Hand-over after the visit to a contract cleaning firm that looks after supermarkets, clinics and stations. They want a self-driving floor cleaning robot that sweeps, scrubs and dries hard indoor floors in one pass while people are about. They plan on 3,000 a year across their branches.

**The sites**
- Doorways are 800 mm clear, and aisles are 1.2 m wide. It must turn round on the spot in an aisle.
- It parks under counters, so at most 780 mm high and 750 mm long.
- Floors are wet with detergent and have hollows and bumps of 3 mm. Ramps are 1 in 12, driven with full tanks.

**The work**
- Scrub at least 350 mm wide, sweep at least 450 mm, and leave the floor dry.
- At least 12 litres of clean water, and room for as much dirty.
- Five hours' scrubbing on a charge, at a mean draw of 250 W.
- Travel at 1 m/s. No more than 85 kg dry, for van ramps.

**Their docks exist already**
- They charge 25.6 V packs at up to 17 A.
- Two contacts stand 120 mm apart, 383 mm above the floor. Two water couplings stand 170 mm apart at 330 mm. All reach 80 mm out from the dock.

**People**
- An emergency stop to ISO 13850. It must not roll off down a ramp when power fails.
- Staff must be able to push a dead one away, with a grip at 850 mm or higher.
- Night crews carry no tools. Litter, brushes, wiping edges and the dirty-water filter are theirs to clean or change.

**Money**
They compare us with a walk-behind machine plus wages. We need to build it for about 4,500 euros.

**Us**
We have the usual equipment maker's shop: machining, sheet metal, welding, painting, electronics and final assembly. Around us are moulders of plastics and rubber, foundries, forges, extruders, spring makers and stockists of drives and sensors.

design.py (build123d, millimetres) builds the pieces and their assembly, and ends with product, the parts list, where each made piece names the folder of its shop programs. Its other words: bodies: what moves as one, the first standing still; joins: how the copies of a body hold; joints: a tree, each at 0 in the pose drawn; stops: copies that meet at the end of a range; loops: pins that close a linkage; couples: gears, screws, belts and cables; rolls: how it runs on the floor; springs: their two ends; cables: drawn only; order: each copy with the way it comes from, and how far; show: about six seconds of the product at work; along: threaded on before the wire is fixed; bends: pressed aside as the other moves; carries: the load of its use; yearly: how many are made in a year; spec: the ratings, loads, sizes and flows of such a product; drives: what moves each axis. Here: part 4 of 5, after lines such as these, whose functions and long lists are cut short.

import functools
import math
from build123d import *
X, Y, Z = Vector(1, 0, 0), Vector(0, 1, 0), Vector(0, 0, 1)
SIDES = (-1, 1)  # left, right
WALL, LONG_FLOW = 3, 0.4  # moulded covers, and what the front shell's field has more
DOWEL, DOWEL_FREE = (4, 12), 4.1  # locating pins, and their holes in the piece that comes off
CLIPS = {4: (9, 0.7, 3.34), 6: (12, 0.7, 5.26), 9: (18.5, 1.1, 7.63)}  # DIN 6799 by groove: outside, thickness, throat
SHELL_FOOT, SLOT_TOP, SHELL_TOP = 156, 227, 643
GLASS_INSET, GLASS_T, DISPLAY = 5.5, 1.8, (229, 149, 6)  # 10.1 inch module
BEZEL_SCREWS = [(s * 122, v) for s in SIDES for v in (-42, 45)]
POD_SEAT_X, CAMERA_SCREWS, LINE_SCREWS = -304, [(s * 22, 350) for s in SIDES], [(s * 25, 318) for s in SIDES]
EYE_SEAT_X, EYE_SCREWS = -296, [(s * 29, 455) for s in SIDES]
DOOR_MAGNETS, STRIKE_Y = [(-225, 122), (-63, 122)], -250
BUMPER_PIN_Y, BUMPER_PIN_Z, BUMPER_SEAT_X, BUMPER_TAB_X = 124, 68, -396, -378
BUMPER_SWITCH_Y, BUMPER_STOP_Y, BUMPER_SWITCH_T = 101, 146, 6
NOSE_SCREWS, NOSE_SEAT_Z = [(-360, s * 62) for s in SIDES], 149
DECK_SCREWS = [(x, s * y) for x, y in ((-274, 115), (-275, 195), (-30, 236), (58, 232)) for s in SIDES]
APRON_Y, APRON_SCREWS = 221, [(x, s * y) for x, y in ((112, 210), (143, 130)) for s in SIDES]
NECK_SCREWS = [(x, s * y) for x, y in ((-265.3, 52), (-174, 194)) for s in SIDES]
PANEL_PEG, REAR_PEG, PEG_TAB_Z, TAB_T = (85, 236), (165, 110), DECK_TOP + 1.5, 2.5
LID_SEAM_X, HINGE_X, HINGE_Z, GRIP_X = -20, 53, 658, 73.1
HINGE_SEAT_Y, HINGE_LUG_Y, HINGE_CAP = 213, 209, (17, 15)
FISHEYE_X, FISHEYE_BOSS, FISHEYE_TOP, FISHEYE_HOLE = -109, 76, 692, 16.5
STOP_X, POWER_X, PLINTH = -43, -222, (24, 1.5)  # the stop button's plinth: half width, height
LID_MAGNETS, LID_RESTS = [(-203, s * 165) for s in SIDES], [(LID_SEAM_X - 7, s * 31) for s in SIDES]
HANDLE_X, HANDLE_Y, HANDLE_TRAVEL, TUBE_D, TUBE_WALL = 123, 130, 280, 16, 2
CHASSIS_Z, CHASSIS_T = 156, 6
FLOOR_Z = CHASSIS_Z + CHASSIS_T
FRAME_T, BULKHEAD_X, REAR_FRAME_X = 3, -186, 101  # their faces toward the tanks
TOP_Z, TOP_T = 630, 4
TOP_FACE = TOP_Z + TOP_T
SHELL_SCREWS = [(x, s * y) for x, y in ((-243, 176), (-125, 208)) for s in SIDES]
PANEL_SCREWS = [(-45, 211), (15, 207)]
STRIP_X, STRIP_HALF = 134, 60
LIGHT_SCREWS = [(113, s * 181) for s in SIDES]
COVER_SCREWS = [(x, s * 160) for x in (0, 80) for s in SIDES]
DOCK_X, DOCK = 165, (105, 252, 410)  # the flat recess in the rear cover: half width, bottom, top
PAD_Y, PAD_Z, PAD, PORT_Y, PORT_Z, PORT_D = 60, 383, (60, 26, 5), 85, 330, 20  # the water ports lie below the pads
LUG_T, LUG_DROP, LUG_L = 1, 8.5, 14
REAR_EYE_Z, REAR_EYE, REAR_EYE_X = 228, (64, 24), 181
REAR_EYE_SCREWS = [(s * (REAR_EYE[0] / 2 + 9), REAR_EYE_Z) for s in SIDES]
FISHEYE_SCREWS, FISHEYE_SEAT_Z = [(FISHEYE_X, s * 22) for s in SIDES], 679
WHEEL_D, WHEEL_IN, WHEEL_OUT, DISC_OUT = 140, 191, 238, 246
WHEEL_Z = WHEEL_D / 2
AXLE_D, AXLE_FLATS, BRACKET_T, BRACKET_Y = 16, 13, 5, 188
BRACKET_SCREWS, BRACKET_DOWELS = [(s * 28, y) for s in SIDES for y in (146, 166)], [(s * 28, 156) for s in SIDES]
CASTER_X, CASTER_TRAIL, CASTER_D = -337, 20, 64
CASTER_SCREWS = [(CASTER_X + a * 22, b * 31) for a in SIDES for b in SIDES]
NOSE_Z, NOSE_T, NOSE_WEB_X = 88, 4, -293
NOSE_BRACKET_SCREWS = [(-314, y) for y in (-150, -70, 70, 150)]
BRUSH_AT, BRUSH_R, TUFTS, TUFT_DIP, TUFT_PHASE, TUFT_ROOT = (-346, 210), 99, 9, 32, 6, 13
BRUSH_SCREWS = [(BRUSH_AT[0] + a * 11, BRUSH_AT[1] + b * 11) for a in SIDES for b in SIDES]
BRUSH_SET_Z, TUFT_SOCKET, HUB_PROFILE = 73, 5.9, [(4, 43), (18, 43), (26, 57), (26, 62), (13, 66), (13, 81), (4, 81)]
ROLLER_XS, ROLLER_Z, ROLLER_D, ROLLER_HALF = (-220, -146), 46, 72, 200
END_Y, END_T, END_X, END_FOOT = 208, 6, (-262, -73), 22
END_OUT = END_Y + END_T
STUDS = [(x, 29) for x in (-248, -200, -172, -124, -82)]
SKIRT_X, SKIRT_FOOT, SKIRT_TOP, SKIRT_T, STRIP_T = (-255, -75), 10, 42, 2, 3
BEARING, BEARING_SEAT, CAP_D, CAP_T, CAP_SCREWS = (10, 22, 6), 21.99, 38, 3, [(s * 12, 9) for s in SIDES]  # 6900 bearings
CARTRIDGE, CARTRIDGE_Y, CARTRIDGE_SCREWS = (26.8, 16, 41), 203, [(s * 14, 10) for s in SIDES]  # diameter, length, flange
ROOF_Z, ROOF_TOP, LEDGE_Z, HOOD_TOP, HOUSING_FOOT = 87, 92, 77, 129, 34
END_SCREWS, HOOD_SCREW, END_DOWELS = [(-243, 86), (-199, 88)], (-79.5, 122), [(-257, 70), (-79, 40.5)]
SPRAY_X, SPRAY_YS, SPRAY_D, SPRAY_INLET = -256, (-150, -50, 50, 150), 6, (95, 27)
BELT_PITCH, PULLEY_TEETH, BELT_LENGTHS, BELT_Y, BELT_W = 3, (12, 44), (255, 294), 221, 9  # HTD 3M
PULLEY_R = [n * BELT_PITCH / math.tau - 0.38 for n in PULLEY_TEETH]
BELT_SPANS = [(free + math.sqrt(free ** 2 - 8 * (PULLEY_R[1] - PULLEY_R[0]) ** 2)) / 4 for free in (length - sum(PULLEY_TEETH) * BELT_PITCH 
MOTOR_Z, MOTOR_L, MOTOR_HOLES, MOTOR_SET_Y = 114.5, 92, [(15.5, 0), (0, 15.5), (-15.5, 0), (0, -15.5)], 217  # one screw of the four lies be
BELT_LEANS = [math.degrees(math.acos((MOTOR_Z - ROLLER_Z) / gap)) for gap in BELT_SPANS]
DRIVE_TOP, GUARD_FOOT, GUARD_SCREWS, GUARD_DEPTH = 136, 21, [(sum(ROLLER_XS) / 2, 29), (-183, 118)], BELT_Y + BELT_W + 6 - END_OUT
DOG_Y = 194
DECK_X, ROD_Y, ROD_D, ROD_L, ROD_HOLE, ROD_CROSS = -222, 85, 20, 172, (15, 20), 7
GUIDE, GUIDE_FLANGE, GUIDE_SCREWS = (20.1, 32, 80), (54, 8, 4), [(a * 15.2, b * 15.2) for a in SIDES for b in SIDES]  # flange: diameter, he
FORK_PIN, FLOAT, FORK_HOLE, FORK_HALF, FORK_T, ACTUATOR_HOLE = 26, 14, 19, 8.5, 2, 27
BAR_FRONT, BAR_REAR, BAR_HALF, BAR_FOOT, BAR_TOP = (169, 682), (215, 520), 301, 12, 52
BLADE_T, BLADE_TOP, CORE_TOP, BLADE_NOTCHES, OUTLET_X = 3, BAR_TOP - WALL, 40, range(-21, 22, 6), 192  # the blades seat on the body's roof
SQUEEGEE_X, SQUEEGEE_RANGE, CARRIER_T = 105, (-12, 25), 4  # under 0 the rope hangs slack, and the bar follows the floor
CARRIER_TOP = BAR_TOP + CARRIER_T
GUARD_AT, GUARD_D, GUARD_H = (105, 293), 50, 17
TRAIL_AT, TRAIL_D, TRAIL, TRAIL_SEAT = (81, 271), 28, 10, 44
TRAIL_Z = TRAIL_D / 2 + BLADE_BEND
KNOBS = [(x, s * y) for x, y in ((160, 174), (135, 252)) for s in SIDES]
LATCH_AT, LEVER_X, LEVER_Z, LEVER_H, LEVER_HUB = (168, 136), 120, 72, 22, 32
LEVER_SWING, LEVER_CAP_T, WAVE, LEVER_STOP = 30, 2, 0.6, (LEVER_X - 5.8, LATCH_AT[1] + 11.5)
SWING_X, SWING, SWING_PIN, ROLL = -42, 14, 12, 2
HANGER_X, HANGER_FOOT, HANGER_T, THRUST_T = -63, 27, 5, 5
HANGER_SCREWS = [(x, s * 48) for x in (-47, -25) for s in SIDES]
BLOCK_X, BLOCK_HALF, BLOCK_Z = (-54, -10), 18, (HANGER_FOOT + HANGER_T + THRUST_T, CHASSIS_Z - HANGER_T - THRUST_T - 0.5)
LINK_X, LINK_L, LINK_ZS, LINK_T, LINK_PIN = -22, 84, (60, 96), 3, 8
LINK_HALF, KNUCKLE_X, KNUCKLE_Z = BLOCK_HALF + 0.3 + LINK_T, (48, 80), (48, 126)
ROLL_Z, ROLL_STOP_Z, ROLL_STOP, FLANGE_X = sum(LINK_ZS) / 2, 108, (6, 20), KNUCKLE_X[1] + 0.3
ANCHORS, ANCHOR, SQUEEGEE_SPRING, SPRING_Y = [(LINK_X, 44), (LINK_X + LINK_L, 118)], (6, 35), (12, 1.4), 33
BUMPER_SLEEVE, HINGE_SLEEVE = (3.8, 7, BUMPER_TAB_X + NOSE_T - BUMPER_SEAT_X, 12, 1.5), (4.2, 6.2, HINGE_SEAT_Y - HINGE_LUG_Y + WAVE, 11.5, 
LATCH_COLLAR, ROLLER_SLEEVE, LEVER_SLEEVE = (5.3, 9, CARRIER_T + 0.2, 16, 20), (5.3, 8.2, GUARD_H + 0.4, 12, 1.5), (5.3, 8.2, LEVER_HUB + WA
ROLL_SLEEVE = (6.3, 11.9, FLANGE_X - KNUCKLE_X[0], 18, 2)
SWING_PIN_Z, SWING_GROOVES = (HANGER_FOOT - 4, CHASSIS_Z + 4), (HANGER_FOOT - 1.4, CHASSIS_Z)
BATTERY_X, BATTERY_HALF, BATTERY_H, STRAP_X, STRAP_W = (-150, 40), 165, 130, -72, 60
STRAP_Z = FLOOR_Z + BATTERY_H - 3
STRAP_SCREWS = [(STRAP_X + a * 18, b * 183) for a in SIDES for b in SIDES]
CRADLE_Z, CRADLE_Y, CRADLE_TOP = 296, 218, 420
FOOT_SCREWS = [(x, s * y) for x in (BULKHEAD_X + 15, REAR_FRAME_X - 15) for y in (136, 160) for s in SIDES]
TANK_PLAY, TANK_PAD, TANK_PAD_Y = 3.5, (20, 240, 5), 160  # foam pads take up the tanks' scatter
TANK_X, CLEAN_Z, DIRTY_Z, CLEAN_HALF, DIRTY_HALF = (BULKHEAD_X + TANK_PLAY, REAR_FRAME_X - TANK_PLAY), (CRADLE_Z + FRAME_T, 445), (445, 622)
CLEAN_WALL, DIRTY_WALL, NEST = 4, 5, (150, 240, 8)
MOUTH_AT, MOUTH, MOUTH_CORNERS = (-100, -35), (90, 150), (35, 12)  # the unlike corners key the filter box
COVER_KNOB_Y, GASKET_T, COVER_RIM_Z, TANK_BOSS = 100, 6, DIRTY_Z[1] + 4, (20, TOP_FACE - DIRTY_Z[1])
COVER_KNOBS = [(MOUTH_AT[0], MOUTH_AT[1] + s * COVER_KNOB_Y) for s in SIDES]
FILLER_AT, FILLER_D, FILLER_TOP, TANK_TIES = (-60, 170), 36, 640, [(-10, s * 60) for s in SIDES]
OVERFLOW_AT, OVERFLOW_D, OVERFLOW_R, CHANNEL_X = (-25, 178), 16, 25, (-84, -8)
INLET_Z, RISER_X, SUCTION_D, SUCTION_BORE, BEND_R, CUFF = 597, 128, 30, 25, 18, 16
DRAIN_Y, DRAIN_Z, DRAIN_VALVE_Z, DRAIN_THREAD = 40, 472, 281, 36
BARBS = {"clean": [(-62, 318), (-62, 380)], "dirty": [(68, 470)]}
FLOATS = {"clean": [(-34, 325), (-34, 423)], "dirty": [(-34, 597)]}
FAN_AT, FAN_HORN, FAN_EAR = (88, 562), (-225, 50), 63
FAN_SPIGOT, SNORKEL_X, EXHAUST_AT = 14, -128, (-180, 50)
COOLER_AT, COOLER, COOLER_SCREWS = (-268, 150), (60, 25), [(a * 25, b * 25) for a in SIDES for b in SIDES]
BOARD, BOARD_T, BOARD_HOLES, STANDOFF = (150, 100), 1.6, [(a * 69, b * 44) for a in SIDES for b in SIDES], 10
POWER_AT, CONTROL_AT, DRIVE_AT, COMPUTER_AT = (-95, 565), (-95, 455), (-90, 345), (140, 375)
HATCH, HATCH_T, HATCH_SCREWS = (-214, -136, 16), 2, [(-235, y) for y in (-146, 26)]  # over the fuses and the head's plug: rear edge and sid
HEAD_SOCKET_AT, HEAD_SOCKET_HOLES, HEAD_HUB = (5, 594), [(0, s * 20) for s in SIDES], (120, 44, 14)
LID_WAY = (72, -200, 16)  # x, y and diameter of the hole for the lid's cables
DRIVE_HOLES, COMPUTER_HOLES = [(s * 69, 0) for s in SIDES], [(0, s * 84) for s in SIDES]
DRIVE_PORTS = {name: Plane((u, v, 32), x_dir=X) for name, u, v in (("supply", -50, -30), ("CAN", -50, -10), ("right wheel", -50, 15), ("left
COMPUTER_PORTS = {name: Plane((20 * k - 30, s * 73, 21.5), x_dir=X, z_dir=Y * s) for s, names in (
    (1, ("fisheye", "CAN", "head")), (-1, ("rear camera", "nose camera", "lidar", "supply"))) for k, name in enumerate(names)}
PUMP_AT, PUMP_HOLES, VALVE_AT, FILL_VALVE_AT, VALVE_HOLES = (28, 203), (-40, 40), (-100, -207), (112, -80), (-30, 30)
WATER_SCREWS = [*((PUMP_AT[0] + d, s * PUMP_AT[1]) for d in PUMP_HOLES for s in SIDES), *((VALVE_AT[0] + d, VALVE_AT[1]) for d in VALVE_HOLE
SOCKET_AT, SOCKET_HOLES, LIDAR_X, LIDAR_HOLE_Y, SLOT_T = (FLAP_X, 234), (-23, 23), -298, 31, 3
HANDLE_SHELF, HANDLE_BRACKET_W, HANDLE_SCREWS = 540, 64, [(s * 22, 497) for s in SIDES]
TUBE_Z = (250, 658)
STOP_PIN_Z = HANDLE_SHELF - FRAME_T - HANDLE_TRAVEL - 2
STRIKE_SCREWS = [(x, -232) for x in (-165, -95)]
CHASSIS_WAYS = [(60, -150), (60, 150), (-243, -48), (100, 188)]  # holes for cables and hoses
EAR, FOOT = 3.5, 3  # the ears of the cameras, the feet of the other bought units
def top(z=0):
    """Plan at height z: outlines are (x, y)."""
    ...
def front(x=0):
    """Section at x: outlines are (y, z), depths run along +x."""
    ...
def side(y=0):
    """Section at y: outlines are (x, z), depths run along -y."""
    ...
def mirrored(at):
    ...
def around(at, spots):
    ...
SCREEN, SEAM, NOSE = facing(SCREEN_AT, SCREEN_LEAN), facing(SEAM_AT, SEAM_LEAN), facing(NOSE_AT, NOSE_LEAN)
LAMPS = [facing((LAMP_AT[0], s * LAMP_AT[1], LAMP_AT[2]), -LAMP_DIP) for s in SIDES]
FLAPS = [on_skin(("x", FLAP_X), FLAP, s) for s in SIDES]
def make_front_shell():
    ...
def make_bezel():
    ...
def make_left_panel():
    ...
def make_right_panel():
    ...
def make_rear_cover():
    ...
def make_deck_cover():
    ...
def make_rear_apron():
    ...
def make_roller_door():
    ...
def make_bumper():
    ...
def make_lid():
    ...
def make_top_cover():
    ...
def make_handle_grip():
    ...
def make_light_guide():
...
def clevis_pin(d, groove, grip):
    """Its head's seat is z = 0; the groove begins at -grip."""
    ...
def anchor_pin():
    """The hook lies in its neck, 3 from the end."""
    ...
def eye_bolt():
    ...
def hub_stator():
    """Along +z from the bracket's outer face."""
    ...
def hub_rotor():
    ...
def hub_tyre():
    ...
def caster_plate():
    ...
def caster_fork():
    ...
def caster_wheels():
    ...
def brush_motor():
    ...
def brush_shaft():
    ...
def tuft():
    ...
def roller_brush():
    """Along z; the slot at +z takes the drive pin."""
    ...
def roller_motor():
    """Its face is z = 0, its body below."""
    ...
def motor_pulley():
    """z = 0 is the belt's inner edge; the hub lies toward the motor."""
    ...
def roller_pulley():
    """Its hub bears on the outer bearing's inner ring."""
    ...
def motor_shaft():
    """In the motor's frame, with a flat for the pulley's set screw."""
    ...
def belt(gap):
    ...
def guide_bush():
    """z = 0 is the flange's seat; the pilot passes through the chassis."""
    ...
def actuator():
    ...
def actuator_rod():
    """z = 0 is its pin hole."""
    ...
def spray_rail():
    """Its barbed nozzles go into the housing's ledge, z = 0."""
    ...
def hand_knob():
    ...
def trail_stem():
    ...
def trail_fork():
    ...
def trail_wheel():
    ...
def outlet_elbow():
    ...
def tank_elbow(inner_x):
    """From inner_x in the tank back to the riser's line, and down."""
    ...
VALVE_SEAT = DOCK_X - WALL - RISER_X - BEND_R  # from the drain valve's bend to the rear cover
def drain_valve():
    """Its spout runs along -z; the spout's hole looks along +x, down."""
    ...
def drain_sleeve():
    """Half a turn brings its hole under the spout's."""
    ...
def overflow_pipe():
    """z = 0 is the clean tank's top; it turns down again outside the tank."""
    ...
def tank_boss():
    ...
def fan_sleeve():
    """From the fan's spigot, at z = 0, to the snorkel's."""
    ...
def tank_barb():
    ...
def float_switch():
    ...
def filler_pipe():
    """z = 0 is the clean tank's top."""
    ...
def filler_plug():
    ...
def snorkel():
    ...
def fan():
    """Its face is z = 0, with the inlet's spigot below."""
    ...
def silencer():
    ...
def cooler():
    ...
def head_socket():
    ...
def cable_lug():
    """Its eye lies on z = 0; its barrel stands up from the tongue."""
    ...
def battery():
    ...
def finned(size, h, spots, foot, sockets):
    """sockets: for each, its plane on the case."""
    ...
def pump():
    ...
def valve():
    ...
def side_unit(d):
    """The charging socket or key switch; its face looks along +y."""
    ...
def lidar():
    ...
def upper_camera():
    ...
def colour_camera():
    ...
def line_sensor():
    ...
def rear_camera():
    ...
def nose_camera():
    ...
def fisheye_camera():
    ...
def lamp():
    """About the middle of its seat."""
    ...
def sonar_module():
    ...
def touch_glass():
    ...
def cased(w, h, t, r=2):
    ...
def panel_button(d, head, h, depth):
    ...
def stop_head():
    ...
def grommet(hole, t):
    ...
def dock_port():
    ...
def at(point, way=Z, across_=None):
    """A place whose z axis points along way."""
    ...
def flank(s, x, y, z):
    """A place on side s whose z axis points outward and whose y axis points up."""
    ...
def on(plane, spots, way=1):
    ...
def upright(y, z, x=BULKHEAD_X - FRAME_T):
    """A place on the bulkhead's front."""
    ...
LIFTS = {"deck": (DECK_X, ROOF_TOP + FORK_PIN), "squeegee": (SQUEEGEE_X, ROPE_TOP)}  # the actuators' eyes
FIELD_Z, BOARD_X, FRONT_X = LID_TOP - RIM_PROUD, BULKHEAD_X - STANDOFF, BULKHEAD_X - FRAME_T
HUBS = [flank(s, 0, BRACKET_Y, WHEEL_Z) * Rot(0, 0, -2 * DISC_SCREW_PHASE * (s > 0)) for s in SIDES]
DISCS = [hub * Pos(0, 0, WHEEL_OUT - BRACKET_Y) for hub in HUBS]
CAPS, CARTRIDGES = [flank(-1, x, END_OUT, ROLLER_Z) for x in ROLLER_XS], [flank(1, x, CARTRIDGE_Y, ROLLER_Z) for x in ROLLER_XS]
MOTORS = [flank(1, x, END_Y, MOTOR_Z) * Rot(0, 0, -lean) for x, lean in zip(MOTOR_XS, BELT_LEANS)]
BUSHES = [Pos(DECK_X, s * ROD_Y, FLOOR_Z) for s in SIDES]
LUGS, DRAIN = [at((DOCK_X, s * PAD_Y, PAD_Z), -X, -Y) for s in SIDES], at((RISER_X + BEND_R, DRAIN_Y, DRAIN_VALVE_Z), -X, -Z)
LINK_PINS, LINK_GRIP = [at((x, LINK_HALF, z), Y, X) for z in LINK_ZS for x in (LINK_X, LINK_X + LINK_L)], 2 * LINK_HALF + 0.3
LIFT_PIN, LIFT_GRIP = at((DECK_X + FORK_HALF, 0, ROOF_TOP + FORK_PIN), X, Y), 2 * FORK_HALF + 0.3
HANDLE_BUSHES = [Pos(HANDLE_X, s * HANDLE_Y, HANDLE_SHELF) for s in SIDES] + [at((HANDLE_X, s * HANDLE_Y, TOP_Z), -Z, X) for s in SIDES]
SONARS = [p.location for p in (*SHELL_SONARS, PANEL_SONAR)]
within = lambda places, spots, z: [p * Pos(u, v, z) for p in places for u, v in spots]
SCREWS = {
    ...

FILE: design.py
    "Button screw M4x8": {
        "shell": on(top(TOP_FACE + WALL), SHELL_SCREWS), "panels": on(top(TOP_FACE + TAB_T), [p for spot in PANEL_SCREWS for p in mirrored(spot)]),
        "light guide": on(top(TOP_FACE + TAB_T), LIGHT_SCREWS), "strike": on(top(CHASSIS_Z - FRAME_T), STRIKE_SCREWS, -1),
        "actuators": on(top(FLOOR_Z + FOOT), [p for x, _ in LIFTS.values() for p in mirrored((x, ACTUATOR_HOLE))]),
        "pumps": on(top(FLOOR_Z + FOOT), WATER_SCREWS), "guard": on(side(END_OUT + 2.5), GUARD_SCREWS, -1)},
    "Button screw M4x10": {"hinges": [flank(s, HINGE_X, HINGE_SEAT_Y + WAVE + 1, HINGE_Z) for s in SIDES]},
    "Button screw M4x16": {"drive plate": on(side(END_OUT), HOUSING_ENDS[1], -1)},
    "Button screw M5x6": {"lugs": within(LUGS, [(0, 0)], LUG_T + 0.5)},
    "Button screw M5x10": {
        "feet": on(top(FLOOR_Z + FRAME_T), FOOT_SCREWS), "strap": on(top(FLOOR_Z + FRAME_T), STRAP_SCREWS),
        "lift bushes": within(BUSHES, GUIDE_SCREWS, GUIDE_FLANGE[2]), "hanger": on(top(CHASSIS_Z - HANGER_T), HANGER_SCREWS, -1)},
    "Button screw M8x16": {"deck rods": on(top(ROOF_Z), mirrored((DECK_X, ROD_Y)), -1)},
    "Cap screw M4x10": {"skirt": on(side(-END_OUT - SKIRT_T - STRIP_T), STUDS)},
    "Cap screw M5x25": {"guard rollers": on(top(BAR_TOP + GUARD_H + 1.9), mirrored(GUARD_AT))},
    "Cap screw M5x30": {"latch collars": on(top(BAR_TOP + LATCH_COLLAR[2] + LATCH_COLLAR[4]), mirrored(LATCH_AT))},
    "Cap screw M5x50": {"levers": on(top(CARRIER_TOP + LEVER_HUB + WAVE + LEVER_CAP_T), mirrored((LEVER_X, LATCH_AT[1])))},
    "Cap screw M6x12": {
        "wheel brackets": on(top(CHASSIS_Z - BRACKET_T), [p for spot in BRACKET_SCREWS for p in mirrored(spot)], -1),
        "nose bracket": on(top(FLOOR_Z), NOSE_BRACKET_SCREWS)},
    "Cap screw M6x20": {"caster": on(top(NOSE_Z - 3), CASTER_SCREWS, -1)},
    "Cap screw M6x50": {"roll": on(front(KNUCKLE_X[0] - ROLL_SLEEVE[4]), [(0, ROLL_Z)], -1)},
    "Tapping screw 13": {
        "bezel": on(SEAM.offset(-WALL), BEZEL_SCREWS, -1), "front sensors": on(front(EYE_SEAT_X + EAR), EYE_SCREWS) + on(front(POD_SEAT_X + EAR), CAMERA_SCREWS + LINE_SCREWS),
        "nose camera": on(top(NOSE_SEAT_Z - EAR), NOSE_SCREWS, -1), "rear camera": on(front(REAR_EYE_X - EAR), REAR_EYE_SCREWS, -1),
        "fisheye": on(top(FISHEYE_SEAT_Z - EAR), FISHEYE_SCREWS, -1),
        "slot plate": on(top(SLOT_TOP + SLOT_T), NECK_SCREWS)},
    "Tapping screw 16": {"deck cover": on(top(CHASSIS_Z), DECK_SCREWS + APRON_SCREWS, -1)},
    "Tapping screw 32": {"bumper": on(front(BUMPER_SEAT_X + BUMPER_SLEEVE[2] + BUMPER_SLEEVE[4]), [(s * BUMPER_PIN_Y, BUMPER_PIN_Z) for s in SIDES]), "top cover": on(top(TOP_Z), COVER_SCREWS, -1)},
    "Set screw M5x8": {
        "brush hub": [at((BRUSH_AT[0] + 3.5 + 8, BRUSH_AT[1], BRUSH_SET_Z), X)]},
    "Set screw M3x4": {
        f"{name} motor pulley": [motor * at((0, 2 + 4, MOTOR_SET_Y - END_Y), Y)] for name, motor in zip(("front", "rear"), MOTORS)},
    "Set screw M4x8": {
        f"{name} pulley": [at((x, BELT_Y + BELT_W / 2, ROLLER_Z - 5 - 8), -Z)] for name, x in zip(("front", "rear"), ROLLER_XS)},
}


def set_out(kind, screw):
    return [place * screw for places in SCREWS[kind].values() for place in places]


def screws(*groups):
    """The copies of these groups, each with the way to its driver."""
    found = {}
    for kind, by_use in SCREWS.items():
        for k, (use, place) in enumerate(((use, place) for use, places in by_use.items() for place in places), 1):
            if use in groups:
                found[f"{kind}-{k}"] = [round(v, 4) for v in Plane(place).z_dir]
    return found


if __name__ == "__main__":
    bracket, disc, knob = make_wheel_bracket(), make_wheel_disc(), hand_knob()
    plate, flap, bristles, lever = make_sonar_plate(), make_side_flap(), tuft(), make_lever()
    brush = Pos(*BRUSH_AT)
    rollers = [flank(1, x, 0, ROLLER_Z) for x in ROLLER_XS]
    belts = [flank(1, x, BELT_Y, ROLLER_Z) * Rot(0, 0, -lean) for x, lean in zip(ROLLER_XS, BELT_LEANS)]
    seats = [flank(-1, x, END_Y, ROLLER_Z) for x in ROLLER_XS] + CARTRIDGES + within(CARTRIDGES, [(0, 0)], CARTRIDGE[1] - BEARING[2])
    cushions = [at((x, s * TANK_PAD_Y, 450), way, Y) for x, way in ((BULKHEAD_X, X), (REAR_FRAME_X, -X)) for s in SIDES]
    cushions += [at((sum(TANK_X) / 2, s * (CRADLE_Y - FRAME_T), CRADLE_TOP - 12), -Y * s, Z) for s in SIDES]
    dowels = on(top(FLOOR_Z), [p for spot in BRACKET_DOWELS for p in mirrored(spot)], -1) + [flank(s, x, END_OUT - DOWEL[1], z) for s in SIDES for x, z in END_DOWELS]
    tank_wall = lambda spots: [at((TANK_X[1], y, z), X, Z) for y, z in sum(spots.values(), [])]
    each = lambda piece, places: [place * piece for place in places]
    pair = lambda piece, spot, z: each(piece, on(top(z), mirrored(spot)))
    assembly = Compound(children=[
        Location() * make_chassis(),  # Chassis-1
        *each(grommet(24, CHASSIS_T), on(top(CHASSIS_Z), CHASSIS_WAYS)),  # Grommet
        Pos(*LID_WAY[:2], TOP_Z) * grommet(LID_WAY[2], TOP_T),  # Lid grommet-1
        *each(dowel(*DOWEL), dowels),  # Dowel
        Location() * make_nose_bracket(),  # Nose bracket-1
        Location() * make_bulkhead(),  # Bulkhead-1
        Location() * make_rear_frame(),  # Rear frame-1
        Location() * make_tank_cradle(),  # Tank cradle-1
        *each(make_tank_pad(), cushions),  # Tank pad
        Location() * make_top_plate(),  # Top plate-1
        Location() * make_service_hatch(),  # Service hatch-1
        Location() * make_slot_plate(),  # Slot plate-1
        Location() * make_battery_strap(),  # Battery strap-1
        Pos(STRAP_X, 0, STRAP_Z - 3) * make_strap_pad(),  # Strap pad-1
        *each(make_handle_bracket(), [Pos(0, s * HANDLE_Y) for s in SIDES]),  # Handle bracket
        Location() * make_door_strike(),  # Door strike-1
        Location() * make_front_shell(),  # Front shell-1
        Location() * make_bezel(),  # Bezel-1
        Location() * make_left_panel(),  # Left panel-1
        Location() * make_right_panel(),  # Right panel-1
        Location() * make_rear_cover(),  # Rear cover-1
        Location() * make_deck_cover(),  # Deck cover-1
        Location() * make_rear_apron(),  # Rear apron-1
        Location() * make_roller_door(),  # Roller door-1
        Location() * make_top_cover(),  # Top cover-1
        Location() * make_light_guide(),  # Light guide-1
        *each(plate, SONARS),  # Sonar plate
        *each(sonar_module(), SONARS),  # Ultrasonic sensor
        *each(flap, [p.location for p in FLAPS]),  # Side flap
        *each(dowel(10, 3), [at((x, STRIKE_Y, z), -Y) for x, z in DOOR_MAGNETS] + on(top(TOP_FACE), LID_MAGNETS)),  # Magnet
        SCREEN.location * touch_glass(),  # Touch glass-1
        SCREEN.offset(-GLASS_T - DISPLAY[2]).location * cased(*DISPLAY, 1),  # Display-1
        SCREEN.offset(-GLASS_T - DISPLAY[2] - HEAD_HUB[2]).location * cased(*HEAD_HUB),  # Head hub-1
        upright(*HEAD_SOCKET_AT) * head_socket(),  # Head socket-1
        *each(lamp(), [Pos(p.origin) for p in LAMPS]),  # Fill light
        Location() * upper_camera(),  # Upper depth camera-1
        Location() * colour_camera(),  # Colour camera-1
        Location() * line_sensor(),  # Line sensor-1
        Location() * nose_camera(),  # Nose depth camera-1
        Location() * rear_camera(),  # Rear camera-1
        Pos(LIDAR_X, 0, SLOT_TOP + SLOT_T) * lidar(),  # Lidar-1
        Pos(*SOCKET_AT, SLOT_TOP + SLOT_T) * side_unit(16),  # Charging socket-1
        Pos(SOCKET_AT[0], -SOCKET_AT[1], SLOT_TOP + SLOT_T) * Rot(0, 0, 180) * side_unit(5),  # Key switch-1
        *each(make_charging_pad(), [at((DOCK_X, s * PAD_Y, PAD_Z), X, Y) for s in SIDES]),  # Charging pad
        *each(cable_lug(), LUGS),  # Cable lug
        *each(annulus(10, 5.3, 0.5), within(LUGS, [(0, 0)], LUG_T)),  # Lug washer
        *each(dock_port(), [at((DOCK_X, s * PORT_Y, PORT_Z), X) for s in SIDES]),  # Dock port
        DRAIN * drain_valve(),  # Drain valve-1
        DRAIN * drain_sleeve(),  # Drain valve sleeve-1
        at((DOCK_X, DRAIN_Y, DRAIN_VALVE_Z), X, Y) * nut(DRAIN_THREAD, 46, 6),  # Drain valve nut-1
        Pos(STRIP_X, 0, TOP_FACE) * cased(6, 2 * STRIP_HALF, 3, 1),  # Status LED strip-1
        Location() * make_bumper(),  # Bumper-1
        *each(make_bumper_sleeve(), [at((BUMPER_SEAT_X, s * BUMPER_PIN_Y, BUMPER_PIN_Z), X) for s in SIDES]),  # Bumper sleeve
        *each(make_bumper_spring(), [at((BUMPER_SEAT_X, s * BUMPER_PIN_Y, BUMPER_PIN_Z), X) for s in SIDES]),  # Bumper spring
        *each(cased(20, 20, BUMPER_SWITCH_T, 4), [at((BUMPER_TAB_X, s * BUMPER_SWITCH_Y, BUMPER_PIN_Z), -X, Y) for s in SIDES]),  # Bumper contact pad
        Location() * make_lid(),  # Lid-1
        *each(make_hinge_sleeve(), [flank(s, HINGE_X, HINGE_LUG_Y, HINGE_Z) for s in SIDES]),  # Hinge sleeve

        *each(annulus(12, 6.4, 0.5), [flank(s, HINGE_X, HINGE_SEAT_Y, HINGE_Z) for s in SIDES]),  # Hinge wave washer
        *each(make_hinge_cap(), [flank(s, HINGE_X, HINGE_SEAT_Y, HINGE_Z) for s in SIDES]),  # Hinge cap
        Pos(FISHEYE_X, 0, FISHEYE_SEAT_Z) * fisheye_camera(),  # Fisheye camera-1
        Pos(FISHEYE_X, 0, FISHEYE_TOP - 0.8) * annulus(54, 16.2, 0.8),  # Fisheye window-1
        Pos(STOP_X, 0, FIELD_Z + PLINTH[1]) * panel_button(22, 26, 6 - PLINTH[1], 30),  # Stop button-1
        Pos(STOP_X, 0, FIELD_Z + 6) * stop_head(),  # Stop button head-1
        Pos(STOP_X, 0, FIELD_Z + PLINTH[1] - WALL - 4) * nut(22, 27, 4),  # Stop button nut-1
        Pos(POWER_X, 0, FIELD_Z) * panel_button(19, 23, 1, 24),  # Power button-1
        *each(nut(19, 23, 3), [Pos(POWER_X, 0, FIELD_Z - WALL - 3), *(at((DOCK_X - WALL, s * PORT_Y, PORT_Z), -X) for s in SIDES)]),  # Panel nut
        Location() * make_handle_grip(),  # Handle grip-1
        *each(make_handle_tube(), [Pos(HANDLE_X, s * HANDLE_Y, TUBE_Z[0]) for s in SIDES]),  # Handle tube
        *each(dowel(4, 24), [at((HANDLE_X - 12, s * HANDLE_Y, STOP_PIN_Z), X) for s in SIDES]),  # Handle stop pin
        *each(make_friction_ring(), [Pos(HANDLE_X, s * HANDLE_Y, HANDLE_SHELF) for s in SIDES]),  # Friction ring
        *each(make_handle_bush(), HANDLE_BUSHES),  # Handle bush
        *each(guide_bush(), BUSHES),  # Guide bush
        *each(bracket, [Rot(0, 0, 180), Location()]),  # Wheel bracket
        *each(hub_stator(), [flank(s, 0, BRACKET_Y, WHEEL_Z) for s in SIDES]),  # Hub motor stator
        *each(hub_rotor(), HUBS),  # Hub motor rotor
        *each(hub_tyre(), HUBS),  # Tyre
        *each(nut(AXLE_D, 24, 8), [flank(s, 0, BRACKET_Y - BRACKET_T - 8, WHEEL_Z) for s in SIDES]),  # Axle nut
        *each(disc, DISCS),  # Wheel disc
        Pos(CASTER_X, 0, 0) * caster_plate(),  # Caster plate-1
        Pos(CASTER_X, 0, 0) * caster_fork(),  # Caster fork-1
        flank(1, CASTER_X + CASTER_TRAIL, 0, CASTER_D / 2) * caster_wheels(),  # Caster wheels-1
        Pos(*BRUSH_AT, NOSE_Z + NOSE_T) * brush_motor(),  # Side brush motor-1
        Pos(*BRUSH_AT, NOSE_Z + NOSE_T) * brush_shaft(),  # Side brush shaft-1
        brush * make_brush_hub(),  # Brush hub-1
        *each(bristles, [brush * tuft_frame(k).location for k in range(TUFTS)]),  # Brush tuft
        Location() * make_roller_housing(),  # Roller housing-1
        Pos(SPRAY_X, 0, LEDGE_Z) * spray_rail(),  # Spray rail-1
        Location() * make_litter_bin(),  # Litter bin-1
        side(-END_Y).location * make_idler_plate(),  # Idler plate-1
        side(END_OUT).location * make_drive_plate(),  # Drive plate-1
        side(-END_OUT).location * make_skirt(),  # Skirt-1
        side(-END_OUT - SKIRT_T).location * make_skirt_strip(),  # Skirt strip-1
        side(END_Y).location * make_right_skirt(),  # Right skirt-1
        side(END_Y - SKIRT_T).location * make_right_strip(),  # Right strip-1
        side(END_OUT).location * make_belt_guard(),  # Belt guard-1
        *each(make_bearing_cap(), CAPS),  # Bearing cap
        *each(make_bearing_cartridge(), CARTRIDGES),  # Bearing cartridge
        *each(annulus(BEARING[1], 14.3, BEARING[2]), seats),  # Bearing outer ring
        *each(annulus(13.8, BEARING[0], BEARING[2]), seats),  # Bearing inner ring
        *each(make_idler_shaft(), seats[:2]),  # Idler shaft
        *each(make_drive_shaft(), CARTRIDGES),  # Drive shaft
        *each(dowel(3, 20), [at((x, DOG_Y, ROLLER_Z - 10)) for x in ROLLER_XS]),  # Drive pin
        *each(roller_brush(), rollers),  # Roller brush
        *each(roller_motor(), MOTORS),  # Roller motor
        *each(motor_shaft(), MOTORS),  # Roller motor shaft
        *each(motor_pulley(), within(MOTORS, [(0, 0)], BELT_Y - END_Y)),  # Motor pulley
        *each(roller_pulley(), [flank(1, x, BELT_Y, ROLLER_Z) for x in ROLLER_XS]),  # Roller pulley
        belts[0] * belt(BELT_SPANS[0]),  # Front belt-1
        belts[1] * belt(BELT_SPANS[1]),  # Rear belt-1
        *each(actuator(), [Pos(x, 0, FLOOR_Z) for x, _ in LIFTS.values()]),  # Lift actuator
        *each(actuator_rod(), [Pos(x, 0, z) for x, z in LIFTS.values()]),  # Actuator rod
        Pos(DECK_X, 0, ROOF_TOP) * make_lift_fork(),  # Lift fork-1
        LIFT_PIN * clevis_pin(5, 4, LIFT_GRIP),  # Lift pin-1
        LIFT_PIN * Pos(0, 0, -LIFT_GRIP - CLIPS[4][1]) * e_clip(4),  # Lift pin clip-1
        *pair(make_guide_rod(), (DECK_X, ROD_Y), ROOF_TOP),  # Guide rod
        *pair(make_deck_spring(), (DECK_X, ROD_Y), ROOF_TOP),  # Deck spring
        Location() * make_squeegee_hanger(),  # Squeegee hanger-1
        Pos(SWING_X) * make_swing_pin(),  # Swing pin-1
        *each(e_clip(9), [Pos(SWING_X, 0, z) for z in SWING_GROOVES]),  # Swing pin clip
        *each(annulus(20, SWING_PIN + 0.2, THRUST_T), [Pos(SWING_X, 0, z) for z in (BLOCK_Z[0] - THRUST_T, CHASSIS_Z - HANGER_T - THRUST_T)]),  # Thrust washer
        Location() * make_swing_block(),  # Swing block-1
        *each(make_squeegee_link(), [Pos(LINK_X, 0, z) * Rot(turn, 0, 0) for z, turn in zip(LINK_ZS, (180, 0))]),  # Squeegee link
        *each(clevis_pin(LINK_PIN, 6, LINK_GRIP), LINK_PINS),  # Link pin
        *each(e_clip(6), within(LINK_PINS, [(0, 0)], -LINK_GRIP - CLIPS[6][1])),  # Link pin clip
        Location() * make_roll_block(),  # Roll block-1
        *each(anchor_pin(), [flank(s, x, SPRING_Y + 3 - ANCHOR[1], z) for x, z in ANCHORS for s in SIDES]),  # Spring anchor
        *each(make_squeegee_spring(), [at(a, b - a) for a, b in map(spring_ends, SIDES)]),  # Squeegee spring
        at((FLANGE_X, 0, ROLL_Z), -X) * make_roll_sleeve(),  # Roll sleeve-1
        at((FLANGE_X + CARRIER_T + 1, 0, ROLL_STOP_Z), -X) * dowel(*ROLL_STOP),  # Roll stop pin-1
        Pos(SQUEEGEE_X, 0, CARRIER_TOP) * eye_bolt(),  # Eye bolt-1
        *each(nut(5, 8, 4.7, 1.5), on(top(BAR_TOP), mirrored((LEVER_X, LATCH_AT[1])), -1)),  # Lock nut M5
        Location() * make_squeegee_carrier(),  # Squeegee carrier-1
        Location() * make_squeegee_body(),  # Squeegee body-1
        Location() * make_squeegee_core(),  # Squeegee core-1
        Pos(BAR_FRONT[0] - BAR_FRONT[1], 0, 0) * make_front_blade(),  # Front blade-1
        Pos(BAR_REAR[0] - BAR_REAR[1], 0, 0) * make_rear_blade(),  # Rear blade-1
        Pos(OUTLET_X, 0, BAR_TOP + 16) * outlet_elbow(),  # Outlet elbow-1
        *each(annulus(6, 5, 8, -8), on(top(BAR_TOP), mirrored(GUARD_AT) + mirrored(LATCH_AT)) + on(top(BAR_TOP - WALL), KNOBS)),  # Insert M5
        *each(knob, on(top(BAR_TOP), KNOBS)),  # Hand knob
        *each(panel_button(4, 16, 9, 12), on(side(-END_OUT), END_SCREWS) + on(top(TOP_FACE + WALL), COVER_KNOBS) + on(top(TOP_FACE + HATCH_T), HATCH_SCREWS)),  # Thumb screw
        *pair(make_latch_collar(), LATCH_AT, BAR_TOP),  # Latch collar
        *each(lever, [at((LEVER_X, s * LATCH_AT[1], LEVER_Z), -Z * s, X) for s in SIDES]),  # Lever
        *pair(dowel(4, 24), LEVER_STOP, BAR_TOP),  # Lever stop pin
        *pair(make_lever_sleeve(), (LEVER_X, LATCH_AT[1]), CARRIER_TOP),  # Lever sleeve
        *pair(annulus(16, 8.4, 0.5), (LEVER_X, LATCH_AT[1]), CARRIER_TOP + LEVER_HUB),  # Lever wave washer
        *pair(make_lever_cap(), (LEVER_X, LATCH_AT[1]), CARRIER_TOP + LEVER_HUB + WAVE),  # Lever cap
        *pair(make_guard_roller(), GUARD_AT, BAR_TOP + 0.2),  # Guard roller
        *pair(make_roller_sleeve(), GUARD_AT, BAR_TOP),  # Roller sleeve
        *pair(trail_stem(), TRAIL_AT, TRAIL_SEAT),  # Squeegee caster stem
        *pair(trail_fork(), TRAIL_AT, TRAIL_SEAT),  # Squeegee caster fork
        *each(trail_wheel(), [flank(s, TRAIL_AT[0] - TRAIL, TRAIL_AT[1], TRAIL_Z) for s in SIDES]),  # Squeegee caster wheel
        *each(nut(6, 10, 5.2, 1.8), on(top(BAR_TOP), mirrored(TRAIL_AT)) + on(top(NOSE_Z + NOSE_T), CASTER_SCREWS) + on(front(FLANGE_X + CARRIER_T), [(0, ROLL_Z)])),  # Lock nut M6
        Location() * make_clean_tank(),  # Clean tank-1
        Pos(*FILLER_AT, CLEAN_Z[1]) * filler_pipe(),  # Filler pipe-1
        Pos(*FILLER_AT, FILLER_TOP) * filler_plug(),  # Filler plug-1
        Pos(*OVERFLOW_AT, CLEAN_Z[1]) * Rot(0, 0, -90) * overflow_pipe(),  # Overflow pipe-1
        Location() * make_dirty_tank(),  # Dirty tank-1
        *each(tank_boss(), on(top(DIRTY_Z[1]), COVER_KNOBS)),  # Tank boss
        Pos(*MOUTH_AT) * make_tank_cover(),  # Tank cover-1
        Pos(*MOUTH_AT, COVER_RIM_Z - GASKET_T) * make_tank_gasket(),  # Tank gasket-1
        Pos(*MOUTH_AT, DIRTY_Z[1]) * make_filter_box(),  # Filter box-1
        *each(tank_barb(), tank_wall(BARBS)),  # Tank barb
        *each(float_switch(), tank_wall(FLOATS)),  # Float switch
        at((RISER_X - BEND_R, 0, INLET_Z), X, Z) * tank_elbow(MOUTH_AT[0] + MOUTH[0] / 2 + 0.5),  # Inlet pipe-1
        at((RISER_X - BEND_R, DRAIN_Y, DRAIN_Z), X, Z) * tank_elbow(TANK_X[1] - DIRTY_WALL),  # Drain elbow-1
        at((SNORKEL_X, *FAN_AT), X, -Z) * snorkel(),  # Snorkel-1
        upright(*FAN_AT) * fan(),  # Suction fan-1
        at((FRONT_X + 1, *FAN_AT), X) * fan_sleeve(),  # Fan sleeve-1
        Pos(*COOLER_AT, SLOT_TOP + SLOT_T) * cooler(),  # Cooling fan-1
        Pos(*FAN_HORN, FAN_AT[1] - 80) * silencer(),  # Silencer-1
        *each(pump(), [Pos(PUMP_AT[0], s * PUMP_AT[1], FLOOR_Z) for s in SIDES]),  # Pump
        *each(valve(), [Pos(*VALVE_AT, FLOOR_Z), Pos(*FILL_VALVE_AT, FLOOR_Z) * Rot(0, 0, 90)]),  # Water valve
        Pos(0, 0, FLOOR_Z) * battery(),  # Battery-1
        upright(*POWER_AT, BOARD_X) * make_power_board(),  # Power board-1
        upright(*CONTROL_AT, BOARD_X) * make_control_board(),  # Control board-1
        *each(annulus(4.2, 3, STANDOFF), on(front(BULKHEAD_X), around(POWER_AT, BOARD_HOLES) + around(CONTROL_AT, BOARD_HOLES), -1)),  # Standoff
        upright(*DRIVE_AT) * finned((124, 90), 32, DRIVE_HOLES, (150, 60), DRIVE_PORTS),  # Wheel drive-1
        upright(*COMPUTER_AT) * finned((104, 146), 38, COMPUTER_HOLES, (60, 180), COMPUTER_PORTS),  # Computer-1
        *set_out("Button screw M3x6", button_screw(3, 6)),  # Button screw M3x6
        *set_out("Button screw M3x8", button_screw(3, 8)),  # Button screw M3x8
        *set_out("Button screw M3x10", button_screw(3, 10)),  # Button screw M3x10
        *set_out("Button screw M3x30", button_screw(3, 30)),  # Button screw M3x30
        *set_out("Button screw M4x8", button_screw(4, 8)),  # Button screw M4x8
        *set_out("Button screw M4x10", button_screw(4, 10)),  # Button screw M4x10
        *set_out("Button screw M4x16", button_screw(4, 16)),  # Button screw M4x16
        *set_out("Button screw M5x6", button_screw(5, 6)),  # Button screw M5x6
        *set_out("Button screw M5x10", button_screw(5, 10)),  # Button screw M5x10
        *set_out("Button screw M8x16", button_screw(8, 16)),  # Button screw M8x16
        *set_out("Cap screw M4x10", cap_screw(4, 10)),  # Cap screw M4x10
        *set_out("Cap screw M5x25", cap_screw(5, 25)),  # Cap screw M5x25
        *set_out("Cap screw M5x30", cap_screw(5, 30)),  # Cap screw M5x30
        *set_out("Cap screw M5x50", cap_screw(5, 50)),  # Cap screw M5x50
        *set_out("Cap screw M6x12", cap_screw(6, 12)),  # Cap screw M6x12
        *set_out("Cap screw M6x20", cap_screw(6, 20)),  # Cap screw M6x20
        *set_out("Cap screw M6x50", cap_screw(6, 50)),  # Cap screw M6x50
        *set_out("Tapping screw 13", tapping_screw(13)),  # Tapping screw 13
        *set_out("Tapping screw 16", tapping_screw(16)),  # Tapping screw 16
        *set_out("Tapping screw 32", tapping_screw(32)),  # Tapping screw 32
        *set_out("Set screw M5x8", set_screw(5, 8)),  # Set screw M5x8
        *set_out("Set screw M4x8", set_screw(4, 8)),  # Set screw M4x8
        *set_out("Set screw M3x4", set_screw(3, 4)),  # Set screw M3x4
    ])


# ---------------------------------------------------------------- the product

GREY, SLATE, NAVY, BLACK = "#484a50 plastic", "#596166 plastic", "#3a3d4a plastic", "#1c1c1e plastic"


def made(material, finish, *names, **more):
    return {name: {"folder": name.lower().replace(" ", "_"), "material": material, "finish": finish, **more} for name in names}


def bought(name, grams, finish=BLACK, material="ABS", **more):
    return {"bought": name, "grams": grams, "finish": finish, "material": material, **more}


def thread(d, pitch, start, end, male=False):
    return {"male": male, "d": d, "pitch": pitch, "from": list(start), "to": list(end)}


def n(name, *numbers):
    return [f"{name}-{k}" for k in numbers or (1,)]


def put(copies, way, travel, **more):
    return {"put": list(copies), "from": list(way), "travel": travel, **more}


def singly(copies, way, travel):
    return [put([copy], way, travel) for copy in copies]


def drive_in(*groups, travel=0):
    """One step for each screw direction of these groups."""
    ways = {}
    for copy, way in screws(*groups).items():
        ways.setdefault((copy.rpartition("-")[0], *way), []).append(copy)
    return [put(copies, key[1:], travel or int(key[0].replace("x", " ").split()[-1]) + 2) for key, copies in ways.items()]


def group(name, way, travel, *steps, **more):
    return [{"group": name, "steps": list(steps)}, {"put": ["@" + name], **(more or {"from": list(way), "travel": travel})}]


def first(*copies):
    return {"put": list(copies)}


def hinge(name, parent, point, axis, **more):
    return {"name": name, "type": "hinge", "on": parent, "moves": name, "at": list(point), "axis": list(axis), **more}


def slide(name, body, point, axis, span_, parent="frame", **more):
    return {"name": name, "type": "slide", "on": parent, "moves": body, "at": list(point), "axis": list(axis), "range": list(span_), **more}


HANDS, ENDS, LEVELS = (("left", -1, 1), ("right", 1, 2)), (("front", 1), ("rear", 2)), (("lower", 1), ("upper", 2))
LINK_RATE = math.degrees(math.asin(SQUEEGEE_RANGE[1] / LINK_L)) / SQUEEGEE_RANGE[1]  # degrees of the links for each mm of lift
HUB_MOTOR = "hub servo motor 5.5 inch, 24 V 150 W, 6 N m, with 4096 count encoder, spring-applied 8 N m brake with hand release, and PU tyre, IP65"
DRAIN_VALVE = "twist drain valve 25 mm, M36x2, with elbow and hose cuff"
CASTER, TRAIL_CASTER = "twin-wheel swivel plate castor 64, 80 kg", "swivel stem castor 28, M6"
BRUSH_MOTOR, ROLLER_MOTOR = "planetary gear motor 24 V 15 W 30:1, 0.8 N m, with Hall encoder", "brushless motor 42 mm, 24 V 78 W, 0.25 N m at 3000 rpm, with Hall encoder and built-in driver"
ACTUATOR, STOP = "linear actuator 24 V 300 N, stroke 60, self-locking lead screw, with limit switches and potentiometer", "emergency stop button 22 mm, 2 NC"

pieces = {
    **made("mild steel S235", "#2b2c2f paint", "Chassis", "Nose bracket", "Wheel bracket", "Bulkhead", "Rear frame", "Tank cradle", "Top plate", "Slot plate", "Battery strap", "Handle bracket", "Door strike", "Service hatch",
           "Lift fork", "Squeegee hanger", "Squeegee link", "Squeegee carrier", "Lever cap"),
    **made("PC-ABS", GREY, "Front shell", "Bezel", "Rear cover", "Deck cover", "Rear apron", "Roller door", "Top cover", "Lid", "Handle grip", "Sonar plate", "Hinge cap"),
    **made("TPE", GREY, "Side flap"),
    **made("PC-ABS", SLATE, "Left panel", "Right panel"),
    **made("ABS", "#55585d plastic", "Bumper"),
    **made("PC", "#bfe0f7 plastic", "Light guide"),
    **made("PA6-GF30", NAVY, "Squeegee body", "Squeegee core", "Belt guard"),
    **made("acetal (POM)", NAVY, "Guard roller", "Brush hub"),
    **made("acetal (POM)", BLACK, "Handle bush", "Bearing cap", "Swing block", "Roll block"),
    **made("acetal (POM)", "#96c41e plastic", "Lever"),
    **made("PP", "#62666c plastic", "Filter box"),
    **made("ABS", "#62666c plastic", "Tank cover", "Litter bin"),
    **made("HDPE", "#dfe3e0 plastic", "Clean tank", "Dirty tank"),
    **made("aluminium A380", "#b9babc paint", "Wheel disc"),
    **made("aluminium 5052-H32", "aluminium", "Idler plate", "Drive plate"),
    **made("aluminium 6063-T6", "aluminium", "Handle tube", "Roller housing"),
    **made("aluminium 6061-T6", "aluminium", "Bearing cartridge"),
    **made("stainless steel 304", "stainless steel", "Skirt strip", "Right strip"),
    **made("stainless steel 303", "stainless steel", "Guide rod", "Idler shaft", "Drive shaft", "Bumper sleeve", "Hinge sleeve", "Latch collar", "Lever sleeve", "Roller sleeve", "Roll sleeve", "Swing pin"),
    **made("stainless steel 304", "stainless steel", "Deck spring", "Squeegee spring", "Bumper spring"),
    **made("copper", "nickel", "Charging pad"),
    **made("rubber NR", "#b5342e rubber", "Front blade", "Rear blade"),
    **made("rubber EPDM", "#333333 rubber", "Skirt", "Right skirt", "Friction ring"),
    **made("foam", "#262626 rubber", "Tank gasket", "Tank pad", "Strap pad"),
    **made("FR4", "#1d6b3a plastic", "Power board", "Control board"),
    "Hub motor stator": bought(HUB_MOTOR, 1800, "steel", "steel", threads=[thread(AXLE_D, 2, (0, 0, -BRACKET_T + 2), (0, 0, -BRACKET_T - 10), True)]),
    "Hub motor rotor": bought(HUB_MOTOR, 1300, "aluminium", "aluminium", threads=[thread(3, 0.5, (*p, WHEEL_OUT - BRACKET_Y), (*p, WHEEL_OUT - BRACKET_Y - 8)) for p in disc_screws()]),
    "Tyre": bought(HUB_MOTOR, 150, "#444444 rubber", "TPU"),
    "Caster plate": bought(CASTER, 190, "zinc steel", "steel"), "Caster fork": bought(CASTER, 170, "zinc steel", "steel"), "Caster wheels": bought(CASTER, 160, "#3c3c3c plastic", "PA6"),
    "Squeegee caster stem": bought(TRAIL_CASTER, 12, NAVY, "stainless steel", threads=[thread(6, 1, (0, 0, 2), (0, 0, 17), True)]),
    "Squeegee caster fork": bought(TRAIL_CASTER, 12, NAVY, "PA6"), "Squeegee caster wheel": bought(TRAIL_CASTER, 10, "#4a4a4a plastic", "PA6"),
    "Side brush motor": bought(BRUSH_MOTOR, 282, "steel", "steel", threads=[thread(3, 0.5, (x - BRUSH_AT[0], y - BRUSH_AT[1], 0), (x - BRUSH_AT[0], y - BRUSH_AT[1], 8)) for x, y in BRUSH_SCREWS]),
    "Side brush shaft": bought(BRUSH_MOTOR, 18, "steel", "steel"),
    "Brush tuft": bought("sleeved nylon bristle tuft 6 x 105", 2, "#23232b plastic", "nylon bristles"),
    "Roller brush": bought("cylindrical scrubbing brush 400 x 72, nylon bristles on a PP core", 650, "#30343c plastic", "PP"),
    "Roller motor": bought(ROLLER_MOTOR, 740, "black paint", "aluminium", threads=[thread(3, 0.5, (*p, 0), (*p, -6)) for p in MOTOR_HOLES]),
    "Roller motor shaft": bought(ROLLER_MOTOR, 13, "steel", "steel"),
    "Motor pulley": bought("HTD 3M pulley, 12 teeth, bore 5", 4, "aluminium", "aluminium", threads=[thread(3, 0.5, (0, 2.5, MOTOR_SET_Y - BELT_Y), (0, 6, MOTOR_SET_Y - BELT_Y))]),
    "Roller pulley": bought("HTD 3M pulley, 44 teeth, bore 10", 39, "aluminium", "aluminium", threads=[thread(4, 0.7, (0, -5, BELT_W / 2), (0, -PULLEY_R[1], BELT_W / 2))]),
    **{f"{end.title()} belt": bought(f"toothed belt HTD {BELT_LENGTHS[k - 1]}-3M-9, 3 mm pitch", 6, "black rubber", "rubber") for end, k in ENDS},
    "Guide bush": bought("linear plain bearing 20 x 32 x 80 with pilot flange, polymer liner in aluminium", 120, "aluminium", "aluminium"),
    "Lift pin": bought("clevis pin 5 x 20, grooved for a clip", 4, "stainless steel", "stainless steel"), "Link pin": bought("clevis pin 8 x 46, grooved for a clip", 20, "stainless steel", "stainless steel"),
    "Spring anchor": bought("grooved pin with neck, DIN 1469 6 x 35", 7, "stainless steel", "stainless steel"), "Thrust washer": bought("nylon spacer washer 12.2 x 20 x 5", 1, material="PA6"),
    "Eye bolt": bought("eye bolt M5 x 8", 8, "stainless steel", "stainless steel", threads=[thread(5, 0.8, (0, 0, 0), (0, 0, -8), True)]),
    "Bearing outer ring": bought("ball bearing 6900-2RS", 7, "steel", "stainless steel"), "Bearing inner ring": bought("ball bearing 6900-2RS", 3, "steel", "stainless steel"),
    "Lift actuator": bought(ACTUATOR, 620, "aluminium", "aluminium"), "Actuator rod": bought(ACTUATOR, 90, "stainless steel", "stainless steel"),
    "Spray rail": bought("water manifold, 1 to 4", 30),
    "Outlet elbow": bought("push-on elbow 25 mm, 45 degrees, with hose cuff", 16, material="PP"), "Inlet pipe": bought("socket-weld suction elbow 30 mm with spout, non-return flap and hose cuff", 50, material="HDPE"),
    "Drain elbow": bought("socket-weld tank elbow 30 mm with hose cuff", 18, material="HDPE"), "Overflow pipe": bought("socket-weld return bend 16 mm", 12, material="HDPE"),

    "Drain valve": bought(DRAIN_VALVE, 35, material="PP", threads=[thread(DRAIN_THREAD, 2, (0, 0, -VALVE_SEAT), (0, 0, -VALVE_SEAT - 11), True)]), "Drain valve sleeve": bought(DRAIN_VALVE, 10, "#2f6fc0 plastic", "PP"),
    "Drain valve nut": bought("panel nut M36x2", 6, material="PA6", threads=[thread(DRAIN_THREAD, 2, (0, 0, 0), (0, 0, 6))]),
    "Tank boss": bought("spin-weld boss 20 x 12 with a brass M4 insert", 6, "#dfe3e0 plastic", "HDPE", threads=[thread(4, 0.7, (0, 0, TANK_BOSS[1]), (0, 0, 1))]),
    "Fan sleeve": bought("push-on bellows sleeve for 30 mm spigots", 16, "black rubber", "rubber EPDM"),
    # The tank fittings' pick-up tubes, float and flap are left undrawn
    "Snorkel": bought("socket-weld vent elbow 30 mm with float shut-off", 25, material="HDPE"), "Tank barb": bought("socket-weld tank elbow with pick-up tube and strainer, 6 mm bore", 6, material="HDPE"),
    "Filler pipe": bought("socket-weld filler pipe 36 mm", 45, material="HDPE"), "Filler plug": bought("tank plug for a 32 mm bore, with vent membrane", 14, "#2f6fc0 rubber", "rubber EPDM"),
    "Dock port": bought("self-closing water coupling M19x1", 15, material="acetal", threads=[thread(19, 1, (0, 0, -1), (0, 0, -8), True)]), "Float switch": bought("socket-weld float switch", 15, "white plastic", "HDPE"),
    "Suction fan": bought("brushless bypass suction fan 24 V 180 W, 15 kPa, with built-in driver", 1150), "Silencer": bought("push-on exhaust silencer 32 mm, with hose cuff", 110, material="PP"),
    "Cooling fan": bought("axial fan 60 x 25, 24 V 3 W, 45 m3/h", 60),
    "Pump": bought("diaphragm pump 24 V 12 W, 2 L/min", 330), "Water valve": bought("solenoid valve 24 V 4 W, normally shut", 110),
    "Battery": bought("LiFePO4 battery pack 25.6 V 50 Ah with protection board, thermistor and CAN fuel gauge", 12000, "#23364f plastic"),
    "Wheel drive": bought("two-channel hub motor servo drive 24 V 2 x 15 A with two brake outputs, CAN", 480, "black paint", "aluminium"),
    "Computer": bought("fanless ARM computer 12 V 20 W with IMU, 4G, Wi-Fi and Bluetooth", 780, "aluminium", "aluminium"),
    "Touch glass": bought("capacitive touch cover glass for a 10.1 inch display", 200, "#1b1b1b plastic", "glass"), "Display": bought("10.1 inch TFT display module 12 V 5 W", 260),
    "Head hub": bought("powered USB hub with display and I/O ports, self-adhesive", 70), "Head socket": bought("keyed hybrid socket with leads, USB and 12 poles", 40),
    "Cable lug": bought("right-angle crimp lug 4 mm2, M5", 3, "tin", "copper"),
    "Lidar": bought("2D lidar scanner 12 V 2 W", 130, "#46435a plastic"), "Ultrasonic sensor": bought("sealed ultrasonic range module 5 V, two 19 mm transducers, serial bus", 20, "#3b3d44 plastic"),
    "Upper depth camera": bought("depth camera module, USB", 60), "Nose depth camera": bought("stereo depth camera module, USB", 70, "#707070 plastic"),
    "Colour camera": bought("colour camera module, USB", 20, "#4a4858 plastic"), "Line sensor": bought("line laser cliff sensor module, USB", 35, "#2a2a2a plastic"),
    "Rear camera": bought("camera and line sensor module, USB", 45), "Fisheye camera": bought("fisheye camera module, USB", 25),
    "Fisheye window": bought("camera bezel glass 54 x 0.8, bore 16.2", 5, "#1b1b1b plastic", "glass"),
    "Fill light": bought("LED spot 24 V 1 W, angled", 10, "#c9c2b8 plastic", "PC"), "Status LED strip": bought("LED strip 24 V 2 W, self-adhesive", 8, "white plastic"),
    "Bumper contact pad": bought("rubber contact switch pad, self-adhesive", 4, "black rubber", "rubber"),
    "Stop button": bought(STOP, 35, threads=[thread(22, 1, (0, 0, -1), (0, 0, -16), True)]), "Stop button head": bought(STOP, 8, "#ee3b32 plastic"),
    "Stop button nut": bought("panel nut M22x1", 4, threads=[thread(22, 1, (0, 0, 0), (0, 0, 4))]),
    "Power button": bought("push button 19 mm", 18, "#3a3c42 plastic", threads=[thread(19, 1, (0, 0, -1), (0, 0, -14), True)]),
    "Panel nut": bought("panel nut M19x1", 3, threads=[thread(19, 1, (0, 0, 0), (0, 0, 3))]),
    "Charging socket": bought("charging socket 30 V 20 A", 45), "Key switch": bought("key switch 30 V 3 A", 50),
    "Hinge wave washer": bought("wave spring washer 6.4 x 12, free height 1.4, 120 N", 0.3, "stainless steel", "stainless spring steel 301"),
    "Lever wave washer": bought("wave spring washer 8.4 x 16, free height 1.6, 60 N", 0.4, "stainless steel", "stainless spring steel 301"),
    "Grommet": bought("rubber grommet for a 24 mm hole", 3, "black rubber", "rubber EPDM"), "Lid grommet": bought("rubber grommet for a 16 mm hole", 2, "black rubber", "rubber EPDM"),
    "Thumb screw": bought("knurled thumb screw M4x12", 4, BLACK, "PA6", threads=[thread(4, 0.7, (0, 0, 0), (0, 0, -12), True)]),
    "Hand knob": bought("lobed knob M5x10", 7, NAVY, "PA6", threads=[thread(5, 0.8, (0, 0, 0), (0, 0, -10), True)]),
    **{name: {"bought": size} for name, size in {
        "Magnet": "MAGNET 10x3", "Handle stop pin": "ISO2338 4x24", "Drive pin": "ISO2338 3x20", "Lever stop pin": "ISO2338 4x24", "Axle nut": "ISO4035 M16",
        "Dowel": "ISO2338 4x12", "Roll stop pin": "ISO2338 6x20", "Lift pin clip": "DIN6799 4", "Link pin clip": "DIN6799 6", "Swing pin clip": "DIN6799 9", "Lug washer": "DIN137 M5",
        "Lock nut M5": "ISO7040 M5", "Insert M5": "INSERT M5x8", "Standoff": f"STANDOFF M3x{STANDOFF}"}.items()},
    **{kind: {"bought": {"Button": "ISO7380 ", "Cap": "ISO4762 ", "Set": "ISO4026 ", "Tapping": "TAPPING 3.5x"}[kind.split()[0]] + kind.split()[-1], "finish": "blackened " * kind.endswith(("M3x8", "M5x25")) + "stainless steel"} for kind in SCREWS},
    "Lock nut M6": {"bought": "ISO7040 M6", "finish": "blackened stainless steel"},
}

bodies = {
    "frame": n("Chassis"),
    **{f"{hand} wheel": [*n("Hub motor rotor", k), *n("Tyre", k), *n("Wheel disc", k), *screws(f"{hand} disc")] for hand, _, k in HANDS},
    "caster swivel": n("Caster fork"), "caster wheels": n("Caster wheels"),
    "side brush": [*n("Side brush shaft"), *n("Brush hub"), *n("Brush tuft", *range(1, TUFTS + 1)), *screws("brush hub")],
    "deck rod": ["Actuator rod-1", "Lift pin-1", "Lift pin clip-1"],
    "brush deck": ["Roller housing-1", "Spray rail-1", "Idler plate-1", "Drive plate-1", "Skirt-1", "Skirt strip-1", "Right skirt-1", "Right strip-1", "Belt guard-1", "Lift fork-1", "Front belt-1", "Rear belt-1",
                   *n("Dowel", 5, 6, 7, 8), *n("Bearing outer ring", *range(1, 7)), *(copy for name in ("Bearing cap", "Bearing cartridge", "Roller motor", "Guide rod", "Thumb screw") for copy in n(name, 1, 2)),
                   *screws("idler caps", "cartridges", "roller motors", "deck fork", "guard", "drive plate", "skirt", "right skirt", "deck rods")],
    "bin": n("Litter bin"), "door": ["Roller door-1", *n("Magnet", 1, 2)],
